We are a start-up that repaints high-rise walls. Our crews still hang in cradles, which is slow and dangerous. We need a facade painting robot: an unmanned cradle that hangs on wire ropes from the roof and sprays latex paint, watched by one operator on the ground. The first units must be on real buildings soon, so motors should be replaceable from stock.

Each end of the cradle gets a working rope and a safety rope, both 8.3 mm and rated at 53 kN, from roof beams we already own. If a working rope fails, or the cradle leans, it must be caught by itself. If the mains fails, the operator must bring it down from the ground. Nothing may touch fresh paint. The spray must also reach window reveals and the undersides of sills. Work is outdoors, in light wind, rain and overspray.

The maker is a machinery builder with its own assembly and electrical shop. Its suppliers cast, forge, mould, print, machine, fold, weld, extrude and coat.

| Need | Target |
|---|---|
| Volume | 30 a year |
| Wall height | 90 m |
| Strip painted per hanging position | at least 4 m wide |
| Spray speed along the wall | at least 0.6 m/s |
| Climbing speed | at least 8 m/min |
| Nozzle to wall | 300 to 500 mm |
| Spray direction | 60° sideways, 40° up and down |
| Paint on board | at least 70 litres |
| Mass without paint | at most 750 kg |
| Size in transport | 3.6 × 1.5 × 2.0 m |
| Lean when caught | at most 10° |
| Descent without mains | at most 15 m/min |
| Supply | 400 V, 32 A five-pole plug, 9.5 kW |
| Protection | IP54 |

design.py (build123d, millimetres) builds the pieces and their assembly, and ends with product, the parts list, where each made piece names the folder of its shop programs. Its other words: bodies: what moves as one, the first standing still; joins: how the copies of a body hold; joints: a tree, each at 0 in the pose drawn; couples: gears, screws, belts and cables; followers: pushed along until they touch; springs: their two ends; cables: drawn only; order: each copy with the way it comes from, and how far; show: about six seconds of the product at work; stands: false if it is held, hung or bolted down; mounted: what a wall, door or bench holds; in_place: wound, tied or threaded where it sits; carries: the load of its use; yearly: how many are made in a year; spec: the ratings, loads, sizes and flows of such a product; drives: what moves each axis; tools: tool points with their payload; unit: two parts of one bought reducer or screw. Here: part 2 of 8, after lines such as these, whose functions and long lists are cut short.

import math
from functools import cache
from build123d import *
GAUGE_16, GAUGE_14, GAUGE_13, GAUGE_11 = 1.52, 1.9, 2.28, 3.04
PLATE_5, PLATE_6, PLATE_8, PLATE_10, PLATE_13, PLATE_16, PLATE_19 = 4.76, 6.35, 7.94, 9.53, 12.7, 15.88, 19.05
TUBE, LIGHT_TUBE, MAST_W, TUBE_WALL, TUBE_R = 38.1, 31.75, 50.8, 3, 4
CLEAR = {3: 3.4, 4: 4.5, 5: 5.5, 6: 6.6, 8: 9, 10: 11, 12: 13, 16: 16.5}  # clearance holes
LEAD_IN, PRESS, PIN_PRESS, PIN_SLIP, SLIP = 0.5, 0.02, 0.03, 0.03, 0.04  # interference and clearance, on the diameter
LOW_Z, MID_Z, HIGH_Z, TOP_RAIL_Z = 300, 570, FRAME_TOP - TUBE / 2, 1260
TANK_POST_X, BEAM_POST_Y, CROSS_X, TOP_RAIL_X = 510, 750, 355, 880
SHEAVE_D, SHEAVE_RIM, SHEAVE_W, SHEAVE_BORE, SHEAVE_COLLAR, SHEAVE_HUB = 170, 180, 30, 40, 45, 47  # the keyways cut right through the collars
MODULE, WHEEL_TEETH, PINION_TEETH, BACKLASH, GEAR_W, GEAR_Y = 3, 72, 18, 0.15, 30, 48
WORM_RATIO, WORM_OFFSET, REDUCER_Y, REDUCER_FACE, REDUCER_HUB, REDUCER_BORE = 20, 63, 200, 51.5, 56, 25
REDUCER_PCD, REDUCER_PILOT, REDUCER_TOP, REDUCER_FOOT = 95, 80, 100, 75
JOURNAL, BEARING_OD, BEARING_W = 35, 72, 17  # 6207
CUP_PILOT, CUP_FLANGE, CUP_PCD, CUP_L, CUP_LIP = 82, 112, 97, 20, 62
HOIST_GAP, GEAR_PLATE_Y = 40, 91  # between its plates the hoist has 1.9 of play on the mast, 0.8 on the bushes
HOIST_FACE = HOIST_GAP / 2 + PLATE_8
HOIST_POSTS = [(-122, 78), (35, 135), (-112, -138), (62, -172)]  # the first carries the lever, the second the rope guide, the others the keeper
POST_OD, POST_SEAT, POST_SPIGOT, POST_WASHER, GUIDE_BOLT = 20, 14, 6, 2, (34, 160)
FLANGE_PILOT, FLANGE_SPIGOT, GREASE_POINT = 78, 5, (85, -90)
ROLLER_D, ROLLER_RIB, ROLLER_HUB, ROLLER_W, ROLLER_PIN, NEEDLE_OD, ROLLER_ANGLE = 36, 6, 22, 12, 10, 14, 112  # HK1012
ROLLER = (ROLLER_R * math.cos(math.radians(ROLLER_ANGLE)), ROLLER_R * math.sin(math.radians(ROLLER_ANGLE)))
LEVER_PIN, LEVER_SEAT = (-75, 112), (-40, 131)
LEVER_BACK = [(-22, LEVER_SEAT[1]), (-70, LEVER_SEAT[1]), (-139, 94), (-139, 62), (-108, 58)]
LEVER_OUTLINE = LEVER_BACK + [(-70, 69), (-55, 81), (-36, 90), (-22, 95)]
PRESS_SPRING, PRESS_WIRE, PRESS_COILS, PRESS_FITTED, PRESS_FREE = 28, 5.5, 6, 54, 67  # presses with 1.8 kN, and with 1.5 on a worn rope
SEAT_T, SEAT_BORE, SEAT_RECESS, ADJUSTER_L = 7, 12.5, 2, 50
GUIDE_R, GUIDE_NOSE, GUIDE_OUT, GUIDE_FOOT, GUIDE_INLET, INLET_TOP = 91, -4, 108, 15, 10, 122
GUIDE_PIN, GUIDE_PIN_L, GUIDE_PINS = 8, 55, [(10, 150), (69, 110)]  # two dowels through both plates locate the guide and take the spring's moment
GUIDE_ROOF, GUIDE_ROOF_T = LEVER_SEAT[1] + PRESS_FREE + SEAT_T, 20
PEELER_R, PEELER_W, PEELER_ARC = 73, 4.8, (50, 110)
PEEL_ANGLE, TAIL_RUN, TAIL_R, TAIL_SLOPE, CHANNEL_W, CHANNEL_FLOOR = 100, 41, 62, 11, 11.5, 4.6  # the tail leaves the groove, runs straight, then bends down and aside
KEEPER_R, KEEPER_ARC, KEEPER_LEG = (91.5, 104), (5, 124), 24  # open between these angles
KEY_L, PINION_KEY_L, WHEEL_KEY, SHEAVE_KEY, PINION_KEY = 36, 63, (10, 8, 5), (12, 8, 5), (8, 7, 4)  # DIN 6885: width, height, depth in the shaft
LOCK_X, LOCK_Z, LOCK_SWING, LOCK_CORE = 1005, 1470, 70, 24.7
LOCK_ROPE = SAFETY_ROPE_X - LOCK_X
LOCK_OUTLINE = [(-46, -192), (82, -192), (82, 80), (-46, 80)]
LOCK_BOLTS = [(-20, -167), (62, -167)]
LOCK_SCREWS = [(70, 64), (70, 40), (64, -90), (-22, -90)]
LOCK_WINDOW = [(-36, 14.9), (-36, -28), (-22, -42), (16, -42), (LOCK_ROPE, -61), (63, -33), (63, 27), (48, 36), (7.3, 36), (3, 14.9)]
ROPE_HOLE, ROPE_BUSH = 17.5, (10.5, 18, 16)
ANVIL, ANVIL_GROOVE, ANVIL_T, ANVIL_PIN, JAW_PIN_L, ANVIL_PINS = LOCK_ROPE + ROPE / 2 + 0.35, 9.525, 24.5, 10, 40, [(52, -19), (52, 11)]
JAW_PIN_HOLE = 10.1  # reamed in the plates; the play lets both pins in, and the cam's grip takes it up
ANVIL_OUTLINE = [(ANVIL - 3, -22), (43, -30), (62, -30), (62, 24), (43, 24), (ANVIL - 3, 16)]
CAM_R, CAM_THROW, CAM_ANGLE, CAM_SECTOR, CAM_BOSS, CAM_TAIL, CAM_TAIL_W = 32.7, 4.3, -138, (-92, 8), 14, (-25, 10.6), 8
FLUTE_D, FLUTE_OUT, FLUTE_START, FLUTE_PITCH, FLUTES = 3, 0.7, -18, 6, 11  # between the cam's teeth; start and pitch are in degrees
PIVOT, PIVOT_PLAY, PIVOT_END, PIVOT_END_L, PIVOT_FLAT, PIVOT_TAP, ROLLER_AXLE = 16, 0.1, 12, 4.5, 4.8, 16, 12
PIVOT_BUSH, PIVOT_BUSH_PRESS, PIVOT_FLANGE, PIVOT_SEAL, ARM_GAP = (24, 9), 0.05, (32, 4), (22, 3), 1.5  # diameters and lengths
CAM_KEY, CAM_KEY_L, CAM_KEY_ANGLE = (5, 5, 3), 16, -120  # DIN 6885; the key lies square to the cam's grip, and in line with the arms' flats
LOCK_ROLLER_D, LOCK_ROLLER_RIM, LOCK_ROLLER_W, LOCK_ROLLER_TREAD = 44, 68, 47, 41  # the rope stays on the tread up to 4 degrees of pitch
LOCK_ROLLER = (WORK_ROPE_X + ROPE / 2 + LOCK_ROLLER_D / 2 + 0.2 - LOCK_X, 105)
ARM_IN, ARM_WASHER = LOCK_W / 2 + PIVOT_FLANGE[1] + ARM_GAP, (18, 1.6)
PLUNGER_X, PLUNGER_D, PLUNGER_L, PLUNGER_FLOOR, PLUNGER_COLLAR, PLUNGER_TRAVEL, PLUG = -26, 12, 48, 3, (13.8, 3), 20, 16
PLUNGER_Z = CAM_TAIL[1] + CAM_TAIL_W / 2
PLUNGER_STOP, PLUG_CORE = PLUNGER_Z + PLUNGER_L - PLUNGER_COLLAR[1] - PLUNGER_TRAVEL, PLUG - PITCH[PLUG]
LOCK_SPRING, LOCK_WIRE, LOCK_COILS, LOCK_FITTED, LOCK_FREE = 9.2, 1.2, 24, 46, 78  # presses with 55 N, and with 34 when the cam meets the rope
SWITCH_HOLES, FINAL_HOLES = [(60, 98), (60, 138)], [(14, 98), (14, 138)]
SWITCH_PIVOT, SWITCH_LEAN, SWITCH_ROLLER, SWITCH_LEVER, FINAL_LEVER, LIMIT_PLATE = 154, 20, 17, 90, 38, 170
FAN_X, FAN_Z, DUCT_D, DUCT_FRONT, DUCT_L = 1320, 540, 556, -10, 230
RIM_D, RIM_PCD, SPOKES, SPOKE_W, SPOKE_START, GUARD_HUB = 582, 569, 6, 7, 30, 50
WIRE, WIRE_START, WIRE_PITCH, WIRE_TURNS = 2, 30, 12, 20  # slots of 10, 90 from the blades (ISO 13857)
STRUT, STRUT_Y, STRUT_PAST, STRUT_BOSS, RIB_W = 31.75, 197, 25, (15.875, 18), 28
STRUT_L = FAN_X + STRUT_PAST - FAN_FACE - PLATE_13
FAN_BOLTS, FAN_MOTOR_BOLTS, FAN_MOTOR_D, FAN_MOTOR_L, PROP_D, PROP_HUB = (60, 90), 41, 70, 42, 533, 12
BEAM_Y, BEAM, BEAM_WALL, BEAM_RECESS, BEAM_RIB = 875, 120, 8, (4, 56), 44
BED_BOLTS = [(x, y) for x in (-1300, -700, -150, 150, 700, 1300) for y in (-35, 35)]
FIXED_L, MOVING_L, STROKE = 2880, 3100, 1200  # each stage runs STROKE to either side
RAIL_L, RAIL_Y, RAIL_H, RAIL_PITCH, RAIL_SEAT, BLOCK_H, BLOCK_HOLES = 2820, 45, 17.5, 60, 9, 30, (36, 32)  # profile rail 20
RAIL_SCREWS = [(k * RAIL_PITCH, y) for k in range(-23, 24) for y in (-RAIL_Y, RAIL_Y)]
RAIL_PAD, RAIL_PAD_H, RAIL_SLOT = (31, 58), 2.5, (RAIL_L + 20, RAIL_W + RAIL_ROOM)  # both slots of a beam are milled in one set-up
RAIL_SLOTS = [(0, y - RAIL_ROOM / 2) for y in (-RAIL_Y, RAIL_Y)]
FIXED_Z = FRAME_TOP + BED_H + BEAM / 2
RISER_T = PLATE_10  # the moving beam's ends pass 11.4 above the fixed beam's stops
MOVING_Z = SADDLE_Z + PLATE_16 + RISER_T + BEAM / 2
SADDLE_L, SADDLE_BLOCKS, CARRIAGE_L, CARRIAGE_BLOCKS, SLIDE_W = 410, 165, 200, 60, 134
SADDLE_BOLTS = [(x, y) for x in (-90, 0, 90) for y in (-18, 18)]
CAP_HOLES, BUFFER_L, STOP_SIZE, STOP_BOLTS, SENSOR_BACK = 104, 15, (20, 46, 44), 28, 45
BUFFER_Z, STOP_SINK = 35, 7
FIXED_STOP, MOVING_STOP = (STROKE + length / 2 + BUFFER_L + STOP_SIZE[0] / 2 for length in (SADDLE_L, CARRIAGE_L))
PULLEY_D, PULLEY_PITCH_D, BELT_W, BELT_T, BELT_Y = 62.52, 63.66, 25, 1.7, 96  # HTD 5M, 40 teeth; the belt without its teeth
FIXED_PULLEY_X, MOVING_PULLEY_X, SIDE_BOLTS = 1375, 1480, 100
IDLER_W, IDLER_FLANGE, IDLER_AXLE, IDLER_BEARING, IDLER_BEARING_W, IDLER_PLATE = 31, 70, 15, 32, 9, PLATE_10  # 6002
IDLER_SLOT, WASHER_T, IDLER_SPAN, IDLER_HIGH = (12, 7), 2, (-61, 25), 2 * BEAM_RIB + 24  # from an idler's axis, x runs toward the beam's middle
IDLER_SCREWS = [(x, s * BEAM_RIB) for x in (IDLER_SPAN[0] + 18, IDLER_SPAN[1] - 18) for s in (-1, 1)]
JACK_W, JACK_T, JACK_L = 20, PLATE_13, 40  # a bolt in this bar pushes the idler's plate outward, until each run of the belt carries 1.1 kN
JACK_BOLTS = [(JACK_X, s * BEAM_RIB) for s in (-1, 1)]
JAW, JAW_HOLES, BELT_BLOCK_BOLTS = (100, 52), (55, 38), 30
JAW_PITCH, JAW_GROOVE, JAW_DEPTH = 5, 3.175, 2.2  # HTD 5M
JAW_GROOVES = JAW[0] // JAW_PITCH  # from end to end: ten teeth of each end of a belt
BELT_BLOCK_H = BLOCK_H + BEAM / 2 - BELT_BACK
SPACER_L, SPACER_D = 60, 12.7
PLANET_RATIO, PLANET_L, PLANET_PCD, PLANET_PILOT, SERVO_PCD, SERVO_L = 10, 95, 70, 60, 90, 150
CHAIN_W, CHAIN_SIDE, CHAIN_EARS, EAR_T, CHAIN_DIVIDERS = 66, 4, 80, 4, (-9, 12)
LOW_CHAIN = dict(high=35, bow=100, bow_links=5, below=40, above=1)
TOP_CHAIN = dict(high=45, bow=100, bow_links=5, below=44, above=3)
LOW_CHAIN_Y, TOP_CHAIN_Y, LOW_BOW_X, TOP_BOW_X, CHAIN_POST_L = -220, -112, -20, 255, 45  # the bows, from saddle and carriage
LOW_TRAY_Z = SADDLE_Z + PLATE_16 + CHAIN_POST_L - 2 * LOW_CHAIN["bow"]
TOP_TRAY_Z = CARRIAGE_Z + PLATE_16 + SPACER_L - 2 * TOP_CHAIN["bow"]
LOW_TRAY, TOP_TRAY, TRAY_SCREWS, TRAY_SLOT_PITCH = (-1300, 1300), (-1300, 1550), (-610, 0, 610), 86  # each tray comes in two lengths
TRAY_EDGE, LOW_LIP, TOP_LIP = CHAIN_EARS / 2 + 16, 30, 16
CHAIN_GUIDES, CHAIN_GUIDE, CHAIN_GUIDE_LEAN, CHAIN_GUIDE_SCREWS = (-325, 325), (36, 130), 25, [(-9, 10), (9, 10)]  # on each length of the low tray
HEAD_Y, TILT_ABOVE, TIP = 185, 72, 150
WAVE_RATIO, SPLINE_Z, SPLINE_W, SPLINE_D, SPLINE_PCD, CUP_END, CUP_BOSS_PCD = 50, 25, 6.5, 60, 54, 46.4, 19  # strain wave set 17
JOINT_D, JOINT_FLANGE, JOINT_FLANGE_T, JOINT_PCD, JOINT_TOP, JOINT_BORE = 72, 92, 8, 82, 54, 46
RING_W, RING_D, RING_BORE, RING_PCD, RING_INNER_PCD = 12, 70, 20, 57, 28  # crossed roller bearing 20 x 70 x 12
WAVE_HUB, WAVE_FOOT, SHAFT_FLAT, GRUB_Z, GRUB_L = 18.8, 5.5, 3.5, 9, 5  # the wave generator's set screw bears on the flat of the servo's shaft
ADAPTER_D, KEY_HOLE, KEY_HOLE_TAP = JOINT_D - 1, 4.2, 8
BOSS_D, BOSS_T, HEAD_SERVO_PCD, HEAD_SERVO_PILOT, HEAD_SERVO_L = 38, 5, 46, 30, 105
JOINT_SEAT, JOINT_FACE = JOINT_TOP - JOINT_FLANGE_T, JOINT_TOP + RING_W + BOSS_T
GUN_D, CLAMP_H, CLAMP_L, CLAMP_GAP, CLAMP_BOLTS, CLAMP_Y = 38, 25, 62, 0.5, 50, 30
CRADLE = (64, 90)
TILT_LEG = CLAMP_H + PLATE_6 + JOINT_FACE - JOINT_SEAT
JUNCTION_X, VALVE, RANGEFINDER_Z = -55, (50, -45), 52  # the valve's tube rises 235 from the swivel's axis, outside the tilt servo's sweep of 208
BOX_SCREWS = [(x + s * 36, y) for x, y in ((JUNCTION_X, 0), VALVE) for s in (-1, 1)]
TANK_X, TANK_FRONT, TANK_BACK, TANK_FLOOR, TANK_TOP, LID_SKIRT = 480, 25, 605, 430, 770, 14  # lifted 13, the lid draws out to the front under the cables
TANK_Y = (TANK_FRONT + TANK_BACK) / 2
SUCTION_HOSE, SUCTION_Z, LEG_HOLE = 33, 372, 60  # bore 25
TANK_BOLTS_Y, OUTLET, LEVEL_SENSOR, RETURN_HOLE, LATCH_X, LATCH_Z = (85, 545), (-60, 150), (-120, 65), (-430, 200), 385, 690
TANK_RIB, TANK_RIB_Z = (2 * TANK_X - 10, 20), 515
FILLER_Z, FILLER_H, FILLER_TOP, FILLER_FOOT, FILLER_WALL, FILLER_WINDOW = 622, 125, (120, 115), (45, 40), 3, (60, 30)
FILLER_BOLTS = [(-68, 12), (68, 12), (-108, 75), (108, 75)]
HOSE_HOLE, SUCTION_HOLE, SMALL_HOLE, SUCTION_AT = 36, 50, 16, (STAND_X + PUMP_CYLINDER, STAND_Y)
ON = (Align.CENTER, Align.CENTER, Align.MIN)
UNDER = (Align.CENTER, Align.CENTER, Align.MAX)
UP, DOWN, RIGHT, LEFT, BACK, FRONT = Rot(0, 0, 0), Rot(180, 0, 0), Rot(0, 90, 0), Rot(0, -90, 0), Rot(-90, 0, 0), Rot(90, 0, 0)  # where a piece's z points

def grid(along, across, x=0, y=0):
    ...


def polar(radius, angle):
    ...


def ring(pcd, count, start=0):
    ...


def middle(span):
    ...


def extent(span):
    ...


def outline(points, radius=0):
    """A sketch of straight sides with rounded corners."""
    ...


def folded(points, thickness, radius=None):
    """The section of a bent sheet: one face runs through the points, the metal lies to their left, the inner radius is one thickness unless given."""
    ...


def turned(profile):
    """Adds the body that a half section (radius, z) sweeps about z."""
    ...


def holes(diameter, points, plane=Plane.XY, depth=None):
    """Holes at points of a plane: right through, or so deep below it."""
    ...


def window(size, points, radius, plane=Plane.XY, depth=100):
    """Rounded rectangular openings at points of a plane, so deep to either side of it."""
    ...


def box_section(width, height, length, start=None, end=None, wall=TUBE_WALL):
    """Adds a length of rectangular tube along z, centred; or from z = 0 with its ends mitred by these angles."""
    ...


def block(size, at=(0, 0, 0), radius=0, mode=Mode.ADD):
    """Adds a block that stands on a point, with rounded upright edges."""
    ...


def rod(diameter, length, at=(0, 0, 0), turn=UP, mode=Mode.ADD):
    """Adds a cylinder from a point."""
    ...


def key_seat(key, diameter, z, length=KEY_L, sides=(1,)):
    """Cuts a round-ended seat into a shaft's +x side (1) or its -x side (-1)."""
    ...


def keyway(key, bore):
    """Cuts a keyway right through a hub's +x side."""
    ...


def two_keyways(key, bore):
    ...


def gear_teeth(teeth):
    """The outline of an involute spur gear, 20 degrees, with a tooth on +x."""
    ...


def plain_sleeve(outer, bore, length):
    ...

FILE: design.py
def make_gear_wheel():
    start = HOIST_GAP / 2 + BEARING_W - GEAR_Y
    with BuildPart() as wheel:
        extrude(gear_teeth(WHEEL_TEETH), GEAR_W, dir=(0, 0, 1))
        rod(SHEAVE_HUB, -start, (0, 0, start))
        holes(JOURNAL, [(0, 0)])
        two_keyways(WHEEL_KEY, JOURNAL)
    return wheel.part


def make_pinion_shaft():
    collar, j, b = GEAR_PLATE_Y + PLATE_8, (JOURNAL + PRESS) / 2, (REDUCER_BORE - SLIP) / 2
    hub, end = REDUCER_Y - REDUCER_HUB, REDUCER_Y + REDUCER_HUB - 0.5
    with BuildPart() as shaft:
        extrude(Plane.XY.offset(GEAR_Y - 1) * gear_teeth(PINION_TEETH), GEAR_W + 2, dir=(0, 0, 1))
        turned([(0, GEAR_Y), (j + 4, GEAR_Y), (j + 4, collar), (j, collar), (j, hub - 1), (j - 1, hub), (b, hub), (b, end - 1), (b - 1, end), (0, end)])
        key_seat(PINION_KEY, REDUCER_BORE, REDUCER_Y, PINION_KEY_L)
        holes(8, [(0, 0)], Plane.XY.offset(end), 20)
    return shaft.part


def make_reducer_flange():  # carries the pinion's bearing and the worm reducer
    length, r, seat, pilot = REDUCER_Y - REDUCER_FACE - GEAR_PLATE_Y - PLATE_8, CUP_FLANGE / 2, (BEARING_OD - PRESS) / 2, REDUCER_PILOT / 2 + 0.02
    spigot = (FLANGE_PILOT - SLIP) / 2
    with BuildPart() as flange:
        turned([(seat + LEAD_IN, -FLANGE_SPIGOT), (spigot - LEAD_IN, -FLANGE_SPIGOT), (spigot, LEAD_IN - FLANGE_SPIGOT), (spigot, 0), (r - 1, 0), (r, 1), (r, length - 1), (r - 1, length),
                (pilot + LEAD_IN, length), (pilot, length - LEAD_IN), (pilot, length - 4), (CUP_LIP / 2, length - 4), (CUP_LIP / 2, BEARING_W), (seat, BEARING_W), (seat, LEAD_IN - FLANGE_SPIGOT)])
        holes(CLEAR[8], ring(REDUCER_PCD, 4))
    return flange.part


def make_plate_spacer():
    return plain_sleeve(POST_OD, 10.5, HOIST_GAP)


def make_keeper_spacer():
    return plain_sleeve(POST_OD, 10.5, (HOIST_GAP - PLATE_10) / 2)


def make_gear_post():  # a spigot at each end
    half, spigot = (GEAR_PLATE_Y - HOIST_FACE) / 2, (POST_SEAT - SLIP) / 2
    end = [(POST_OD / 2, half), (spigot, half), (spigot, half + POST_SPIGOT - LEAD_IN), (spigot - LEAD_IN, half + POST_SPIGOT), (5.25, half + POST_SPIGOT)]
    with BuildPart() as post:
        turned(end + [(r, -z) for r, z in end[::-1]])
    return post.part


def make_wheel_washer():
    return plain_sleeve(SHEAVE_HUB - 3, 10.5, 5)


def make_pinion_washer():
    return plain_sleeve(JOURNAL - 1, 8.5, 5)


def tail_bend():
    """Where the rope's tail starts to bend down, that bend's centre, and the sloping plane in which it passes the loaded rope."""
    start = Vector(*polar(SHEAVE_D / 2, PEEL_ANGLE)) + Vector(*polar(TAIL_RUN, PEEL_ANGLE - 90))
    return start, start - Vector(*polar(TAIL_R, PEEL_ANGLE)), Pos(start.X, 0, 0) * Rot(0, -TAIL_SLOPE, 0) * Pos(-start.X, 0, 0)


def tail_channel():
    _, centre, _ = tail_bend()
    inner, outer = TAIL_R - CHANNEL_W / 2, TAIL_R + CHANNEL_W / 2
    ramp_top = centre + Vector(*polar(inner, PEEL_ANGLE))
    mouth = ramp_top - Vector(*polar(TAIL_RUN + 10, PEEL_ANGLE - 90))
    with BuildSketch(mode=Mode.PRIVATE) as channel:
        with BuildLine():
            Polyline((centre.X, centre.Y + outer), (mouth.X, centre.Y + outer), mouth, ramp_top)
            CenterArc(centre, inner, 0, PEEL_ANGLE)
            Polyline((centre.X + inner, centre.Y), (centre.X + inner, 0), (centre.X + outer, 0), (centre.X + outer, centre.Y))
            CenterArc(centre, outer, 0, 90)
        make_face()
    return channel.sketch


def guide_outline():
    roof, (root, tip) = GUIDE_ROOF + GUIDE_ROOF_T, PEELER_ARC
    with BuildSketch(mode=Mode.PRIVATE) as shape:
        Polygon((GUIDE_NOSE, GUIDE_FOOT), (GUIDE_OUT, GUIDE_FOOT), (GUIDE_OUT, INLET_TOP), (56, INLET_TOP), (44, 172), (20, 176), (12, roof), (-60, roof), (-60, GUIDE_ROOF), (GUIDE_NOSE, GUIDE_ROOF), align=None)
        Circle(GUIDE_R, mode=Mode.SUBTRACT)
        Polygon(polar(PEELER_R - 20, root), polar(GUIDE_R + 10, root), (GUIDE_NOSE, GUIDE_R + 10), (GUIDE_NOSE, 81), polar(PEELER_R + 2, tip), polar(PEELER_R - 20, tip), align=None)  # the peeler
        Circle(PEELER_R, mode=Mode.SUBTRACT)
        for corner in (polar(GUIDE_R, root), (56, INLET_TOP), (20, 176), (GUIDE_NOSE, GUIDE_ROOF), (GUIDE_NOSE, 81)):
            fillet(vertices().sort_by_distance(corner)[0], 7)
    return shape.sketch


def make_rope_guide():  # leads the rope in, peels its tail out of the groove and steers it 14 aside and down, and holds the pressure spring's screw
    with BuildPart() as guide:
        extrude(guide_outline(), HOIST_GAP / 2, both=True)
        for turn in (UP, DOWN):  # beside the peeler it clears the sheave's rim
            with Locations(turn * Pos(0, 0, PEELER_W / 2)):
                Cylinder(GUIDE_R, HOIST_GAP, align=ON, mode=Mode.SUBTRACT)
        extrude(Plane(tail_bend()[2]).offset(-CHANNEL_FLOOR) * tail_channel(), 2 * HOIST_GAP, dir=Plane(tail_bend()[2]).z_dir, mode=Mode.SUBTRACT)
        holes(CLEAR[10], [HOIST_POSTS[1], GUIDE_BOLT])
        holes(GUIDE_PIN + PIN_SLIP, GUIDE_PINS)
        holes(GUIDE_INLET, [(SHEAVE_D / 2, 0)], Plane.XZ)
        with Locations(Pos(SHEAVE_D / 2, INLET_TOP, 0) * BACK):  # funnel
            Cone(GUIDE_INLET / 2, GUIDE_INLET / 2 + 3, 3, align=UNDER, mode=Mode.SUBTRACT)
        holes(12, [(LEVER_SEAT[0], 0)], Plane.XZ)
    return guide.part


def make_rope_keeper():  # bends a rope's end round the sheave as it is fed in, and keeps a slack rope in the groove
    (inner, outer), (start, end) = KEEPER_R, KEEPER_ARC
    with BuildPart() as keeper:
        with BuildSketch():
            Circle(outer)
            for post in HOIST_POSTS[2:]:
                SlotCenterPoint(Vector(*post) / 2, post, KEEPER_LEG)
            fillet([v for v in vertices() if v.Y < 0 and abs(v.center().length - outer) < 0.1], 10)
            Circle(inner, mode=Mode.SUBTRACT)
            Polygon((0, 0), polar(3 * outer, start), polar(3 * outer, end), align=None, mode=Mode.SUBTRACT)
        extrude(amount=PLATE_10 / 2, both=True)
        holes(10.5, HOIST_POSTS[2:])
    return keeper.part


def make_spring_seat():
    r, spigot = PRESS_SPRING / 2, PRESS_SPRING / 2 - PRESS_WIRE - 0.5
    with BuildPart() as seat:
        turned([(0, -5), (spigot - 1, -5), (spigot, -4), (spigot, 0), (r, 0), (r, SEAT_T - LEAD_IN), (r - LEAD_IN, SEAT_T), (0, SEAT_T)])
        holes(SEAT_BORE, [(0, 0)], Plane.XY.offset(SEAT_T), SEAT_RECESS)
    return seat.part


@cache
def make_lever_cheek():
    with BuildPart() as cheek:
        extrude(outline(LEVER_OUTLINE, 5), PLATE_13 / 2, both=True)
        holes(POST_OD + 0.1, HOIST_POSTS[:1])
        holes(ROLLER_PIN - PIN_PRESS, [ROLLER, LEVER_PIN])
    return cheek.part


def make_lever_core():  # its tongue stands in the spring
    (x, z), nose = LEVER_SEAT, LEVER_BACK[0]
    with BuildPart() as core:
        extrude(outline([nose, (x + 4, z), (x + 4, z + 8), (x - 4, z + 8), (x - 4, z), *LEVER_BACK[1:], (-90, 63), (-77, 78), (-64, 89), (-60, 114), (-48, 120), (nose[0], 120)], 1), PLATE_13 / 2, both=True)
        holes(POST_OD + 0.1, HOIST_POSTS[:1])
        holes(ROLLER_PIN - PIN_PRESS, [LEVER_PIN])
    return core.part


def make_pressure_roller():  # its rib follows the rope down into the groove
    r, bore, half = ROLLER_D / 2, (NEEDLE_OD - PRESS) / 2, ROLLER_W / 2
    side = [(r, ROLLER_RIB / 2 - LEAD_IN), (r - LEAD_IN, ROLLER_RIB / 2), (ROLLER_HUB / 2, ROLLER_RIB / 2), (ROLLER_HUB / 2, half), (bore + LEAD_IN, half), (bore, half - LEAD_IN)]
    with BuildPart() as roller:
        turned(side + [(x, -z) for x, z in side[::-1]])
    return roller.part


def coil(outer, wire, length):
    with BuildPart() as spring:
        Cylinder(outer / 2, length, align=ON)
        holes(outer - 2 * wire, [(0, 0)])
    return spring.part


def make_pressure_spring():
    return coil(PRESS_SPRING, PRESS_WIRE, PRESS_FITTED)


# ---- Safety lock
def make_lock_plate():  # with the arm and the screws off, it slides off the shaft and the jaw's pins
    with BuildPart() as plate:
        extrude(outline(LOCK_OUTLINE, 10), PLATE_6 / 2, both=True)
        holes(PIVOT_BUSH[0], [(0, 0)])
        holes(JAW_PIN_HOLE, ANVIL_PINS)  # cam and jaw are pinned in the same plates, so no bolted joint takes their grip
        holes(CLEAR[12], LOCK_BOLTS)
        holes(CLEAR[6], LOCK_SCREWS)
    return plate.part


def make_lock_body():
    low, high = LOCK_OUTLINE[0][1], LOCK_OUTLINE[2][1]
    top, foot = Plane(Pos(0, high, 0) * BACK), Plane(Pos(0, low, 0) * FRONT)
    with BuildPart() as body:
        extrude(outline(LOCK_OUTLINE, 10), LOCK_CORE / 2, both=True)
        extrude(outline(LOCK_WINDOW, 5), LOCK_CORE, both=True, mode=Mode.SUBTRACT)
        holes(CLEAR[12], LOCK_BOLTS)
        holes(CLEAR[6], LOCK_SCREWS)
        holes(ROPE_HOLE, [(LOCK_ROPE, 0)], top, high - low)
        for face in (top, foot):
            holes(ROPE_BUSH[1] - PRESS, [(LOCK_ROPE, 0)], face, ROPE_BUSH[2] + 1)
        holes(PLUNGER_D + 0.1, [(PLUNGER_X, 0)], top, high - PLUNGER_Z)
        with Locations(Pos(PLUNGER_X, PLUNGER_STOP) * BACK):  # this shoulder stops the plunger
            Cylinder(PLUG_CORE / 2, high, align=ON, mode=Mode.SUBTRACT)
            Cone(0, PLUG_CORE / 2, 0.3 * PLUG_CORE, align=UNDER, mode=Mode.SUBTRACT)
        holes(PLUG, [(PLUNGER_X, 0)], top, PLUG + 3)
    return body.part


def make_lock_jaw():  # the cam wedges the rope into its groove
    with BuildPart() as jaw:
        extrude(outline(ANVIL_OUTLINE, 5), ANVIL_T / 2, both=True)
        holes(ANVIL_GROOVE, [(ANVIL - ANVIL_GROOVE / 2, 0)], Plane.XZ)
        holes(ANVIL_PIN - PIN_PRESS, ANVIL_PINS)
    return jaw.part


def cam_flutes():
    x, y = polar(CAM_THROW, CAM_ANGLE)
    return [(x + a, y + b) for a, b in (polar(CAM_R + FLUTE_OUT, FLUTE_START - k * FLUTE_PITCH) for k in range(FLUTES))]


def make_lock_cam(blank=False):  # its teeth bite the safety rope, whose pull then draws it tighter
    with BuildPart() as cam:
        with BuildSketch():
            Polygon((0, 0), (-12, -6), *[polar(2 * CAM_R, a) for a in (CAM_SECTOR[0], middle(CAM_SECTOR), CAM_SECTOR[1])], align=None)
            with Locations(polar(CAM_THROW, CAM_ANGLE)):
                Circle(CAM_R, mode=Mode.INTERSECT)
            Circle(CAM_BOSS)
            SlotCenterPoint((Vector(*CAM_TAIL) + Vector(0, -18)) / 2, CAM_TAIL, CAM_TAIL_W)  # the plunger presses on this finger
            fillet([v for v in vertices() if v.center().length < CAM_BOSS + 8], 5)
        extrude(amount=PLATE_19 / 2, both=True)
        holes(PIVOT - PIVOT_PLAY - PRESS, [(0, 0)])
        if not blank:
            holes(FLUTE_D, cam_flutes())
            with Locations(Rot(0, 0, CAM_KEY_ANGLE)):
                keyway(CAM_KEY, PIVOT)
    return cam.part


@cache
def make_lock_arm():
    x, z = LOCK_ROLLER
    with BuildPart() as arm:
        extrude(outline([(-12, -36), (26, -36), (26, 10), (x + 32, z + 14), (x + 2, z + 30), (x - 28, z + 4), (-30, 20)], 14), PLATE_5 / 2, both=True)
        with BuildSketch(Plane(Rot(0, 0, CAM_KEY_ANGLE))):  # fits the shaft's end and its flat
            Circle(PIVOT_END / 2 + 0.1)
            split(bisect_by=Plane.YZ.offset(PIVOT_FLAT + 0.1), keep=Keep.BOTTOM)
        extrude(amount=PLATE_5, both=True, mode=Mode.SUBTRACT)
        holes(CLEAR[6], [LOCK_ROLLER])
    return arm.part


def tap_both_ends(half):
    for turn in (UP, DOWN):
        holes(6, [(0, 0)], Plane(turn).offset(half), PIVOT_TAP)


def make_pivot_shaft():  # the arms turn the cam through it, so the plates have no opening
    r, end, half = (PIVOT - PIVOT_PLAY) / 2, PIVOT_END / 2, ARM_IN + PIVOT_END_L
    side = [(r, ARM_IN - LEAD_IN), (r - LEAD_IN, ARM_IN), (end, ARM_IN), (end, half - LEAD_IN), (end - LEAD_IN, half), (0, half)]
    with BuildPart() as shaft:
        turned(side + [(x, -z) for x, z in side[::-1]])
        key_seat(CAM_KEY, PIVOT, 0, CAM_KEY_L)
        for z in (-half, ARM_IN):
            block((PIVOT_END, PIVOT_END, PIVOT_END_L), (PIVOT_FLAT + end, 0, z), mode=Mode.SUBTRACT)
        tap_both_ends(half)
    return shaft.part


def make_pivot_bush():  # packed with grease; its inner end locates the cam, and its flange holds a lip seal
    (outer, length), (flange, thick), bore, seal = PIVOT_BUSH, PIVOT_FLANGE, PIVOT / 2, (PIVOT_SEAL[0] - PRESS) / 2
    r, floor = (outer + PIVOT_BUSH_PRESS) / 2, thick - PIVOT_SEAL[1]
    with BuildPart() as bush:
        turned([(bore + LEAD_IN, -length), (r - LEAD_IN, -length), (r, LEAD_IN - length), (r, 0), (flange / 2, 0), (flange / 2, thick - LEAD_IN), (flange / 2 - LEAD_IN, thick),
                (seal + LEAD_IN, thick), (seal, thick - LEAD_IN), (seal, floor), (bore, floor), (bore, LEAD_IN - length)])
    return bush.part


def make_roller_axle():  # also spaces the arms
    r = ROLLER_AXLE / 2
    with BuildPart() as axle:
        turned([(0, -ARM_IN), (r - LEAD_IN, -ARM_IN), (r, LEAD_IN - ARM_IN), (r, ARM_IN - LEAD_IN), (r - LEAD_IN, ARM_IN), (0, ARM_IN)])
        tap_both_ends(ARM_IN)
    return axle.part


def make_lock_roller():  # its flanges stand 8 past the rope's centre
    r, half, tread, bore = LOCK_ROLLER_RIM / 2, LOCK_ROLLER_W / 2, LOCK_ROLLER_TREAD / 2, ROLLER_AXLE / 2 + 0.1
    side = [(LOCK_ROLLER_D / 2, tread), (r, tread), (r, half - 1), (r - 1, half), (bore, half)]
    with BuildPart() as roller:
        turned(side + [(x, -z) for x, z in side[::-1]])
    return roller.part


def make_lock_plunger():  # a cup that guides the spring for all its length
    r, (collar, thick), bore = PLUNGER_D / 2, PLUNGER_COLLAR, LOCK_SPRING / 2 + 0.2
    with BuildPart() as plunger:
        turned([(0, 0), (r - LEAD_IN, 0), (r, LEAD_IN), (r, PLUNGER_L - thick), (collar / 2, PLUNGER_L - thick), (collar / 2, PLUNGER_L), (bore, PLUNGER_L), (bore, PLUNGER_FLOOR), (0, PLUNGER_FLOOR)])
    return plunger.part


def make_lock_spring():
    return coil(LOCK_SPRING, LOCK_WIRE, LOCK_FITTED)


def make_switch_bracket():
    with BuildPart() as bracket:
        extrude(outline([(58, 28), (80, 28), (80, SWITCH_PIVOT - 8), (2, SWITCH_PIVOT - 8), (2, 86), (46, 86), (58, 74)], 3), PLATE_5 / 2, both=True)
        holes(CLEAR[6], LOCK_SCREWS[:2])
        holes(4, SWITCH_HOLES + FINAL_HOLES)
    return bracket.part


# ---- Fan
def make_duct():
    with BuildPart() as duct:
        with BuildSketch():
            Circle(DUCT_D / 2)
            Circle(DUCT_D / 2 - GAUGE_14, mode=Mode.SUBTRACT)
        extrude(amount=DUCT_L)
        window((STRUT + 0.4, STRUT + 0.4), [(0, STRUT_Y - DUCT_FRONT)], TUBE_R, Plane.YZ.offset(-DUCT_D / 2))
    return duct.part


@cache
def make_duct_rim():
    with BuildPart() as rim:
        Cylinder(RIM_D / 2, PLATE_5, align=ON)
        holes(DUCT_D + 0.2, [(0, 0)])
        holes(4, ring(RIM_PCD, SPOKES, SPOKE_START))
    return rim.part


@cache
def make_guard_frame():
    with BuildPart() as frame:
        with BuildSketch():
            Circle(RIM_D / 2)
            Circle(DUCT_D / 2 - 2, mode=Mode.SUBTRACT)
            with PolarLocations(DUCT_D / 4, SPOKES, SPOKE_START):
                Rectangle(DUCT_D / 2, SPOKE_W)
            Circle(GUARD_HUB / 2)
        extrude(amount=GAUGE_11)
        holes(CLEAR[4], ring(RIM_PCD, SPOKES, SPOKE_START))
        holes(CLEAR[6], [(0, 0)])
    return frame.part


def wire_radii():
    return [WIRE_START + k * WIRE_PITCH / 2 for k in range(2 * WIRE_TURNS + 1)]


@cache
def make_guard_wire():
    with BuildPart() as wire:
        with BuildLine() as spiral:  # half circles about two centres in turn
            for k, radius in enumerate(wire_radii()):
                CenterArc((WIRE_PITCH / 4 * (1 if k % 2 else -1), 0), radius, 180 * (k % 2), 180)
        with BuildSketch(Plane.XZ):
            with Locations((WIRE_START - WIRE_PITCH / 4, 0)):
                Circle(WIRE / 2)
        sweep(path=spiral.wire())
    return wire.part


def make_fan_strut():
    with BuildPart() as strut:
        box_section(STRUT, STRUT, STRUT_L)
        holes(16, [(0, STRUT_PAST - STRUT_L / 2)], Plane(Pos(0, STRUT / 2, 0) * BACK), 2 * TUBE_WALL)
    return strut.part


def make_strut_flange():
    with BuildPart() as flange:
        block((FAN_BOLTS[1] + 34, FAN_BOLTS[0] + 34, PLATE_13), radius=10)
        holes(10, grid(FAN_BOLTS[1], FAN_BOLTS[0]))
        holes(SMALL_HOLE, [(0, 0)])  # the motor's cable runs inside the strut
    return flange.part


def make_motor_plate():
    with BuildPart() as plate:
        Cylinder(FAN_MOTOR_D / 2, PLATE_6, align=ON)
        holes(CLEAR[4], grid(FAN_MOTOR_BOLTS, FAN_MOTOR_BOLTS))
        holes(11, [(0, s * 23) for s in (-1, 1)])  # cooling air, either side of the strut
    return plate.part


def make_strut_boss():  # takes the rear guard's centre screw
    return plain_sleeve(STRUT_BOSS[0], 6, STRUT_BOSS[1])


def make_duct_rib():  # carries the duct's front rim to the strut
    length = STRUT_Y - STRUT / 2 - DUCT_FRONT - PLATE_5
    with BuildPart() as rib:
        extrude(outline([(0, 0), (0, length), (-RIB_W, length), (-RIB_W, length / 2), (-12, 0)]), PLATE_13 / 2, both=True)
    return rib.part


# ---- Beams
def beam_section():
    """Outline and void of the extrusion, across (y) and up (z)."""
    h, v, (deep, high) = BEAM / 2, BEAM / 2 - BEAM_WALL, BEAM_RECESS
    side = [(h - 2, -h), (h, 2 - h), (h, -high / 2 - deep), (h - deep, -high / 2), (h - deep, high / 2), (h, high / 2 + deep), (h, h - 2), (h - 2, h)]
    void = [(v - 5, -v), (v, 5 - v), (v, v - 5), (v - 5, v)]
    pad = [(RAIL_PAD[1], h + RAIL_PAD_H), (RAIL_PAD[0], h + RAIL_PAD_H), (RAIL_PAD[0], h)]
    return side + pad + [(-y, z) for y, z in (side + pad)[::-1]], void + [(-y, -z) for y, z in void]


def tray_middles(span):
    return [middle(span) + s * extent(span) / 4 for s in (-1, 1)]


def tray_screws(span):
    return [(centre + x, BEAM_RIB) for centre in tray_middles(span) for x in TRAY_SCREWS]


def beam(length, stop, tray_span):
    """Adds a beam along x with the tapped holes that both have: rails, stops, switches, tray and end caps."""
    skin, void = beam_section()
    extrude(Plane.YZ * (outline(skin) - outline(void)), length / 2, both=True)
    top, wall = Plane.XY.offset(BEAM / 2), BEAM_WALL + 1
    window(RAIL_SLOT, RAIL_SLOTS, 8, top.offset(RAIL_PAD_H), RAIL_PAD_H)
    holes(5, RAIL_SCREWS, top, wall)
    holes(6, [(s * stop, y * STOP_BOLTS / 2) for s in (-1, 1) for y in (-1, 1)], top, wall)
    holes(3, [(s * (stop - SENSOR_BACK), y) for s in (-1, 1) for y in (-5, 5)], top, wall)
    holes(5, tray_screws(tray_span), Plane.XZ.offset(BEAM / 2), wall)
    for way in (-1, 1):
        holes(4, grid(CAP_HOLES, CAP_HOLES), Plane((way * length / 2, 0, 0), (0, 1, 0), (way, 0, 0)), 12)


def idler_holes(end, pulley_x, side):
    """Taps a beam's side for an idler's plate and jack, at its left end (-1) or its right one (1)."""
    for size, points in ((5, IDLER_SCREWS), (6, JACK_BOLTS)):
        holes(size, [(end * (pulley_x - x), z) for x, z in points], side, BEAM_WALL + 1)


def make_fixed_beam():
    with BuildPart() as fixed:
        beam(FIXED_L, FIXED_STOP, LOW_TRAY)
        idler_holes(-1, FIXED_PULLEY_X, Plane.XZ.offset(BEAM / 2))
        holes(5, grid(SIDE_BOLTS, 2 * BEAM_RIB, FIXED_PULLEY_X), Plane.XZ.offset(BEAM / 2), BEAM_WALL + 1)
        holes(6, BED_BOLTS, Plane(Pos(0, 0, -BEAM / 2) * DOWN), BEAM_WALL + 1)
    return fixed.part


def make_moving_beam():
    with BuildPart() as moving:
        beam(MOVING_L, MOVING_STOP, TOP_TRAY)
        for end in (-1, 1):
            idler_holes(end, MOVING_PULLEY_X, Plane(Pos(0, BEAM / 2, 0) * BACK))
        holes(6, SADDLE_BOLTS, Plane(Pos(0, 0, -BEAM / 2) * DOWN), BEAM_WALL + 1)
    return moving.part


@cache
def make_beam_cap():
    with BuildPart() as cap:
        block((BEAM, BEAM, GAUGE_11), radius=3)
        holes(CLEAR[4], grid(CAP_HOLES, CAP_HOLES))
    return cap.part


def block_screws(apart):
    return [p for x, y in grid(2 * apart, 2 * RAIL_Y) for p in grid(*BLOCK_HOLES, x, y)]


def link_pitch(chain):
    return 2 * chain["bow"] * math.sin(math.pi / 2 / chain["bow_links"])


def chain_ears(chain, run, bow_x, y):
    """The two screws at the end of a chain's run, "below" or "above"."""
    return [(bow_x - chain[run] * link_pitch(chain) + 15, y + s * CHAIN_EARS / 2) for s in (-1, 1)]


def counterbores(size, points, depth):
    holes(CLEAR[size], points)
    holes(2 * size, points, Plane.XY.offset(PLATE_16), depth)


def make_saddle():
    x, y, reach = SADDLE_L / 2, SLIDE_W / 2, LOW_CHAIN_Y - CHAIN_EARS / 2 - 10
    with BuildPart() as saddle:
        extrude(outline([(-x, -y), (-95, -y), (-95, reach), (-40, reach), (55, -130), (55, -y), (x, -y), (x, y), (-x, y)], 8), PLATE_16)
        counterbores(5, block_screws(SADDLE_BLOCKS), 5.5)
        holes(CLEAR[6], SADDLE_BOLTS + [(0, -BELT_Y + s * BELT_BLOCK_BOLTS / 2) for s in (-1, 1)])
        holes(5, chain_ears(LOW_CHAIN, "above", LOW_BOW_X, LOW_CHAIN_Y))
    return saddle.part


def make_saddle_riser():
    with BuildPart() as riser:
        block((SADDLE_L, BEAM - 4, RISER_T), radius=8)
        holes(CLEAR[6], SADDLE_BOLTS)
    return riser.part


def make_carriage():
    x, y, nose, reach = CARRIAGE_L / 2, SLIDE_W / 2, JOINT_FLANGE / 2 + 4, TOP_CHAIN_Y - CHAIN_EARS / 2 - 10
    with BuildPart() as carriage:
        extrude(outline([(-x, -y), (60, -y), (60, reach), (x, reach), (x, y), (nose, y), (nose, HEAD_Y + nose - 20), (nose - 20, HEAD_Y + nose),
                         (20 - nose, HEAD_Y + nose), (-nose, HEAD_Y + nose - 20), (-nose, y), (-x, y)], 8), PLATE_16)
        counterbores(5, block_screws(CARRIAGE_BLOCKS), 5.5)
        holes(CLEAR[6], [(0, BELT_Y + s * BELT_BLOCK_BOLTS / 2) for s in (-1, 1)])
        holes(5, chain_ears(TOP_CHAIN, "above", TOP_BOW_X, TOP_CHAIN_Y))
        holes(JOINT_D, [(0, HEAD_Y)])
        holes(4, [(a, HEAD_Y + b) for a, b in ring(JOINT_PCD, 4, 45)] + BOX_SCREWS)
    return carriage.part


@cache
def make_belt_block():
    with BuildPart() as piece:
        block((*JAW, BELT_BLOCK_H), radius=4)
        holes(6, [(0, s * BELT_BLOCK_BOLTS / 2) for s in (-1, 1)], Plane.XY.offset(BELT_BLOCK_H), 16)
        holes(5, grid(*JAW_HOLES), Plane(DOWN), 14)
    return piece.part


@cache
def make_belt_jaw():
    with BuildPart() as jaw:
        block((*JAW, PLATE_6), radius=4)
        with BuildSketch(Plane.XZ):  # the belt's teeth lie in these grooves
            with GridLocations(JAW_PITCH, 0, JAW_GROOVES, 1):
                SlotOverall(2 * JAW_DEPTH, JAW_GROOVE, rotation=90)
        extrude(amount=JAW[1], both=True, mode=Mode.SUBTRACT)
        holes(CLEAR[5], grid(*JAW_HOLES))
    return jaw.part


@cache
def make_stop_block():
    with BuildPart() as stop:
        block(STOP_SIZE, radius=3)
        holes(CLEAR[6], [(0, s * STOP_BOLTS / 2) for s in (-1, 1)])
        holes(11, [(0, s * STOP_BOLTS / 2) for s in (-1, 1)], Plane.XY.offset(STOP_SIZE[2]), STOP_SINK)
        holes(6, [(0, BUFFER_Z)], Plane.YZ)
    return stop.part


@cache
def make_idler_plate():
    with BuildPart() as plate:
        with BuildSketch():
            with Locations((middle(IDLER_SPAN), 0)):
                RectangleRounded(extent(IDLER_SPAN), IDLER_HIGH, 6)
            with Locations(*IDLER_SCREWS):
                SlotCenterToCenter(*IDLER_SLOT, mode=Mode.SUBTRACT)  # to tighten the belt
        extrude(amount=IDLER_PLATE)
        holes(8, [(0, 0)])
    return plate.part


@cache
def make_jack_bar():
    with BuildPart() as bar:
        block((JACK_W, IDLER_HIGH, JACK_T), radius=3)
        holes(CLEAR[6], [(0, y) for _, y in JACK_BOLTS])
        holes(6, [(0, JACK_T / 2)], Plane.YZ)
    return bar.part


@cache
def make_idler_axle():
    seat, r, bore = BELT_Y - IDLER_W / 2 - BEAM / 2 - IDLER_PLATE, IDLER_AXLE / 2, 4.25
    with BuildPart() as axle:
        turned([(bore, 0), (r + 2.5, 0), (r + 2.5, seat), (r, seat), (r, seat + IDLER_W - LEAD_IN), (r - LEAD_IN, seat + IDLER_W), (bore, seat + IDLER_W)])
    return axle.part


@cache
def make_axle_washer():
    return plain_sleeve(IDLER_AXLE + 5, 8.5, 3)


@cache
def make_idler():
    r, f, b, w = PULLEY_D / 2, IDLER_FLANGE / 2, (IDLER_BEARING - PRESS) / 2, IDLER_W / 2
    half = [(b - 2.5, w - IDLER_BEARING_W), (b, w - IDLER_BEARING_W), (b, w - LEAD_IN), (b + LEAD_IN, w), (f, w), (f, w - 2), (r, w - 2)]
    with BuildPart() as idler:
        turned(half + [(x, -z) for x, z in half[::-1]])
    return idler.part


def make_drive_plate():
    with BuildPart() as plate:
        block((SIDE_BOLTS + 24, 2 * BEAM_RIB + 24, PLATE_10), radius=8)
        holes(PLANET_PILOT + 0.04, [(0, 0)])
        holes(CLEAR[6], ring(PLANET_PCD, 4, 45))
        holes(CLEAR[5], grid(SIDE_BOLTS, 2 * BEAM_RIB))
    return plate.part


@cache
def make_spacer():
    return plain_sleeve(SPACER_D, CLEAR[5], SPACER_L)


def make_chain_post():
    return plain_sleeve(SPACER_D, CLEAR[5], CHAIN_POST_L)


def tray(span, floor, high, chain, bow_x, chain_y):
    """Adds one length of a chain tray that hangs on its beam's upper rib, about the beam's axis."""
    lip, under = chain_y - TRAY_EDGE, floor - GAUGE_13
    section = folded([(lip, under + high), (lip, under), (-BEAM / 2, under), (-BEAM / 2, BEAM_RIB + 10)], GAUGE_13)
    extrude(Plane.YZ * section, extent(span) / 4 - 0.5, both=True)
    holes(CLEAR[5], [(x, BEAM_RIB) for x in TRAY_SCREWS], Plane.XZ)
    holes(CLEAR[5], chain_ears(chain, "below", bow_x - tray_middles(span)[0], chain_y))


def chain_guide_place(x):
    """On the low tray's lip, about the beam's axis."""
    return Pos(x, LOW_CHAIN_Y - TRAY_EDGE, LOW_TRAY_Z - FIXED_Z + 6) * FRONT


def make_chain_guide():  # keeps the low chain's upper run over its tray
    (w, high), lean = CHAIN_GUIDE, CHAIN_GUIDE_LEAN
    with BuildPart() as guide:
        extrude(outline([(-w / 2, 0), (w / 2, 0), (w / 2, 20), (lean + w / 4, high), (lean - w / 4, high), (-w / 2, 20)], 3), GAUGE_11)
        holes(CLEAR[5], CHAIN_GUIDE_SCREWS)
    return guide.part


def make_low_tray():
    with BuildPart() as piece:
        tray(LOW_TRAY, LOW_TRAY_Z - FIXED_Z, LOW_LIP, LOW_CHAIN, STROKE + LOW_BOW_X, LOW_CHAIN_Y)
        window((44, 16), [(k * TRAY_SLOT_PITCH, 16) for k in range(-7, 8)], 7, Plane.XZ.offset(BEAM / 2), 10)
        for x in CHAIN_GUIDES:
            holes(CLEAR[5], CHAIN_GUIDE_SCREWS, Plane(chain_guide_place(x)), 2 * GAUGE_13)
    return piece.part

def make_top_tray():
    with BuildPart() as piece:
        tray(TOP_TRAY, TOP_TRAY_Z - MOVING_Z, TOP_LIP, TOP_CHAIN, STROKE + TOP_BOW_X, TOP_CHAIN_Y)
    return piece.part


# ---- Head
def make_joint_housing():
    r, f, low, seat, bore = JOINT_D / 2 - 0.02, JOINT_FLANGE / 2, SPLINE_Z - SPLINE_W + 2, SPLINE_D / 2 + 0.01, JOINT_BORE / 2
    with BuildPart() as housing:
        turned([(seat + LEAD_IN, low), (r - LEAD_IN, low), (r, low + LEAD_IN), (r, JOINT_SEAT), (f, JOINT_SEAT), (f, JOINT_TOP - LEAD_IN), (f - LEAD_IN, JOINT_TOP),
                (RING_D / 2 + 2, JOINT_TOP), (RING_D / 2 + 2, JOINT_TOP + 2), (RING_D / 2 + 0.01, JOINT_TOP + 2), (RING_D / 2 + 0.01, JOINT_TOP), (bore, JOINT_TOP), (bore, SPLINE_Z), (seat, SPLINE_Z), (seat, low + LEAD_IN)])
        holes(CLEAR[4], ring(JOINT_PCD, 4, 45))
        holes(3, ring(RING_PCD, 6, 30), Plane.XY.offset(JOINT_TOP), 9)
        holes(3, ring(SPLINE_PCD, 6), Plane(Pos(0, 0, SPLINE_Z) * DOWN), 8)
    return housing.part


@cache
def make_servo_adapter():
    r, face, seat, pilot = ADAPTER_D / 2, SPLINE_Z - SPLINE_W, SPLINE_D / 2 + 0.01, HEAD_SERVO_PILOT / 2 + 0.02
    with BuildPart() as adapter:
        turned([(pilot + LEAD_IN, 0), (r - 1, 0), (r, 1), (r, face + 1.8), (seat, face + 1.8), (seat, face), (JOINT_BORE / 2 - 1, face), (JOINT_BORE / 2 - 1, 13), (pilot, 13), (pilot, LEAD_IN)])
        holes(CLEAR[3], ring(SPLINE_PCD, 6))
        holes(4, ring(HEAD_SERVO_PCD, 2, -45), Plane(DOWN), 8)
        for size, depth in ((KEY_HOLE, r), (5, KEY_HOLE_TAP)):  # the way to the wave generator's set screw, which an M5 plug closes
            holes(size, [(0, 0)], Plane(Pos(0, r, GRUB_Z) * BACK), depth)
    return adapter.part


@cache
def make_output_hub():  # one spigot centres the flexspline, the other stands in the bearing
    r, spigot, end = BOSS_D / 2, RING_BORE / 2 - 0.01, JOINT_TOP + 4
    with BuildPart() as hub:
        turned([(0, CUP_END - 2.5), (5, CUP_END - 2.5), (5.49, CUP_END - 2), (5.49, CUP_END), (13.6, CUP_END), (13.6, CUP_END + 0.6), (r, CUP_END + 0.6), (r, JOINT_TOP),
                (spigot, JOINT_TOP), (spigot, end - LEAD_IN), (spigot - LEAD_IN, end), (0, end)])
        holes(4, [(0, 0)])
        holes(3, ring(CUP_BOSS_PCD, 6))
        holes(3, ring(RING_INNER_PCD, 6, 30))
    return hub.part


@cache
def make_output_boss():
    r, spigot = BOSS_D / 2, RING_BORE / 2 - 0.01
    with BuildPart() as boss:
        turned([(0, -4), (spigot - LEAD_IN, -4), (spigot, LEAD_IN - 4), (spigot, 0), (r, 0), (r, BOSS_T), (spigot, BOSS_T), (spigot, BOSS_T + 3 - LEAD_IN), (spigot - LEAD_IN, BOSS_T + 3), (0, BOSS_T + 3)])
        holes(CLEAR[4], [(0, 0)])  # a screw holds hub, bearing and boss together while they go in
        holes(CLEAR[3], ring(RING_INNER_PCD, 6, 30))
    return boss.part


def make_tilt_bracket():
    half, axis = JOINT_FLANGE / 2 + 2, PLATE_6 + TILT_ABOVE
    leg = Plane((TILT_LEG, 0, axis), (0, 1, 0), (1, 0, 0))
    with BuildPart() as bracket:
        extrude(Plane.XZ * folded([(-26, 0), (TILT_LEG + PLATE_6, 0), (TILT_LEG + PLATE_6, axis + half)], PLATE_6, 10), half, both=True)
        with BuildSketch(leg):  # round top
            with Locations((0, half)):
                Rectangle(4 * half, 2 * half)
            Circle(half, mode=Mode.SUBTRACT)
        extrude(amount=PLATE_6, mode=Mode.SUBTRACT)
        holes(RING_BORE + 0.02, [(0, 0)])
        holes(CLEAR[3], ring(RING_INNER_PCD, 6, 30))
        holes(JOINT_D + 0.3, [(0, 0)], leg)
        holes(4, ring(JOINT_PCD, 4, 45), leg)
    return bracket.part


def make_gun_cradle():
    with BuildPart() as cradle:
        block((*CRADLE, PLATE_6), radius=6)
        holes(RING_BORE + 0.02, [(0, 0)])
        holes(CLEAR[3], ring(RING_INNER_PCD, 6, 30))
        holes(5, grid(CLAMP_BOLTS, 2 * CLAMP_Y))
    return cradle.part


@cache
def make_gun_clamp():  # one half; two screws draw a pair shut on the gun
    with BuildPart() as clamp:
        with BuildSketch():
            with Locations((0, middle((CLAMP_GAP, CLAMP_H)))):
                Rectangle(CLAMP_L, CLAMP_H - CLAMP_GAP)
            Circle(GUN_D / 2, mode=Mode.SUBTRACT)
        extrude(amount=PLATE_16 / 2, both=True)
        holes(CLEAR[5], [(s * CLAMP_BOLTS / 2, 0) for s in (-1, 1)], Plane.XZ)
    return clamp.part


def make_sensor_plate():
    with BuildPart() as plate:
        extrude(outline([(-CRADLE[0] / 2, -40), (CRADLE[0] / 2, -40), (70, -22), (70, 22), (CRADLE[0] / 2, 40), (-CRADLE[0] / 2, 40)], 5), GAUGE_11)
        holes(CLEAR[5], grid(CLAMP_BOLTS, 2 * CLAMP_Y))
        holes(CLEAR[3], [(x, y) for x in (0, RANGEFINDER_Z) for y in (-12, 12)])
    return plate.part


# ---- Tank
def make_tank_wrap():
    front = Plane.XZ.offset(-TANK_FRONT)
    with BuildPart() as wrap:
        extrude(Plane.YZ * folded([(TANK_FRONT, TANK_TOP), (TANK_FRONT, TANK_FLOOR), (TANK_BACK, TANK_FLOOR), (TANK_BACK, TANK_TOP)], GAUGE_14), TANK_X, both=True)
        holes(34, [OUTLET], Plane.XY.offset(TANK_FLOOR + 10), 20)
        window(FILLER_WINDOW, [(0, FILLER_Z + FILLER_WALL + FILLER_WINDOW[1] / 2)], 6, front, 10)
        holes(CLEAR[5], [(x, FILLER_Z + z) for x, z in FILLER_BOLTS], front, 10)
    return wrap.part


def make_tank_end():  # runs on down as a sloping leg
    knee, foot, x = TANK_FLOOR - 5, LOW_Z + TUBE / 2, TANK_X + GAUGE_14
    with BuildPart() as end:
        extrude(Plane.XZ * folded([(CROSS_X - 20, foot), (x - knee + foot, foot), (x, knee), (x, TANK_TOP)], GAUGE_14), (TANK_BACK - TANK_FRONT) / 2, both=True)
        holes(CLEAR[8], [(CROSS_X, y - TANK_Y) for y in TANK_BOLTS_Y])
        slope = Plane(Pos(x - (knee - foot) / 2, 0, middle((knee, foot))) * Rot(0, -45, 0))
        holes(LEG_HOLE, [(0, s * (OUTLET[1] - TANK_Y)) for s in (-1, 1)], slope.offset(10), 20)
    return end.part


def make_tank_rib():  # stiffens the front wall
    with BuildPart() as rib:
        block((*TANK_RIB, GAUGE_11), radius=2)
    return rib.part
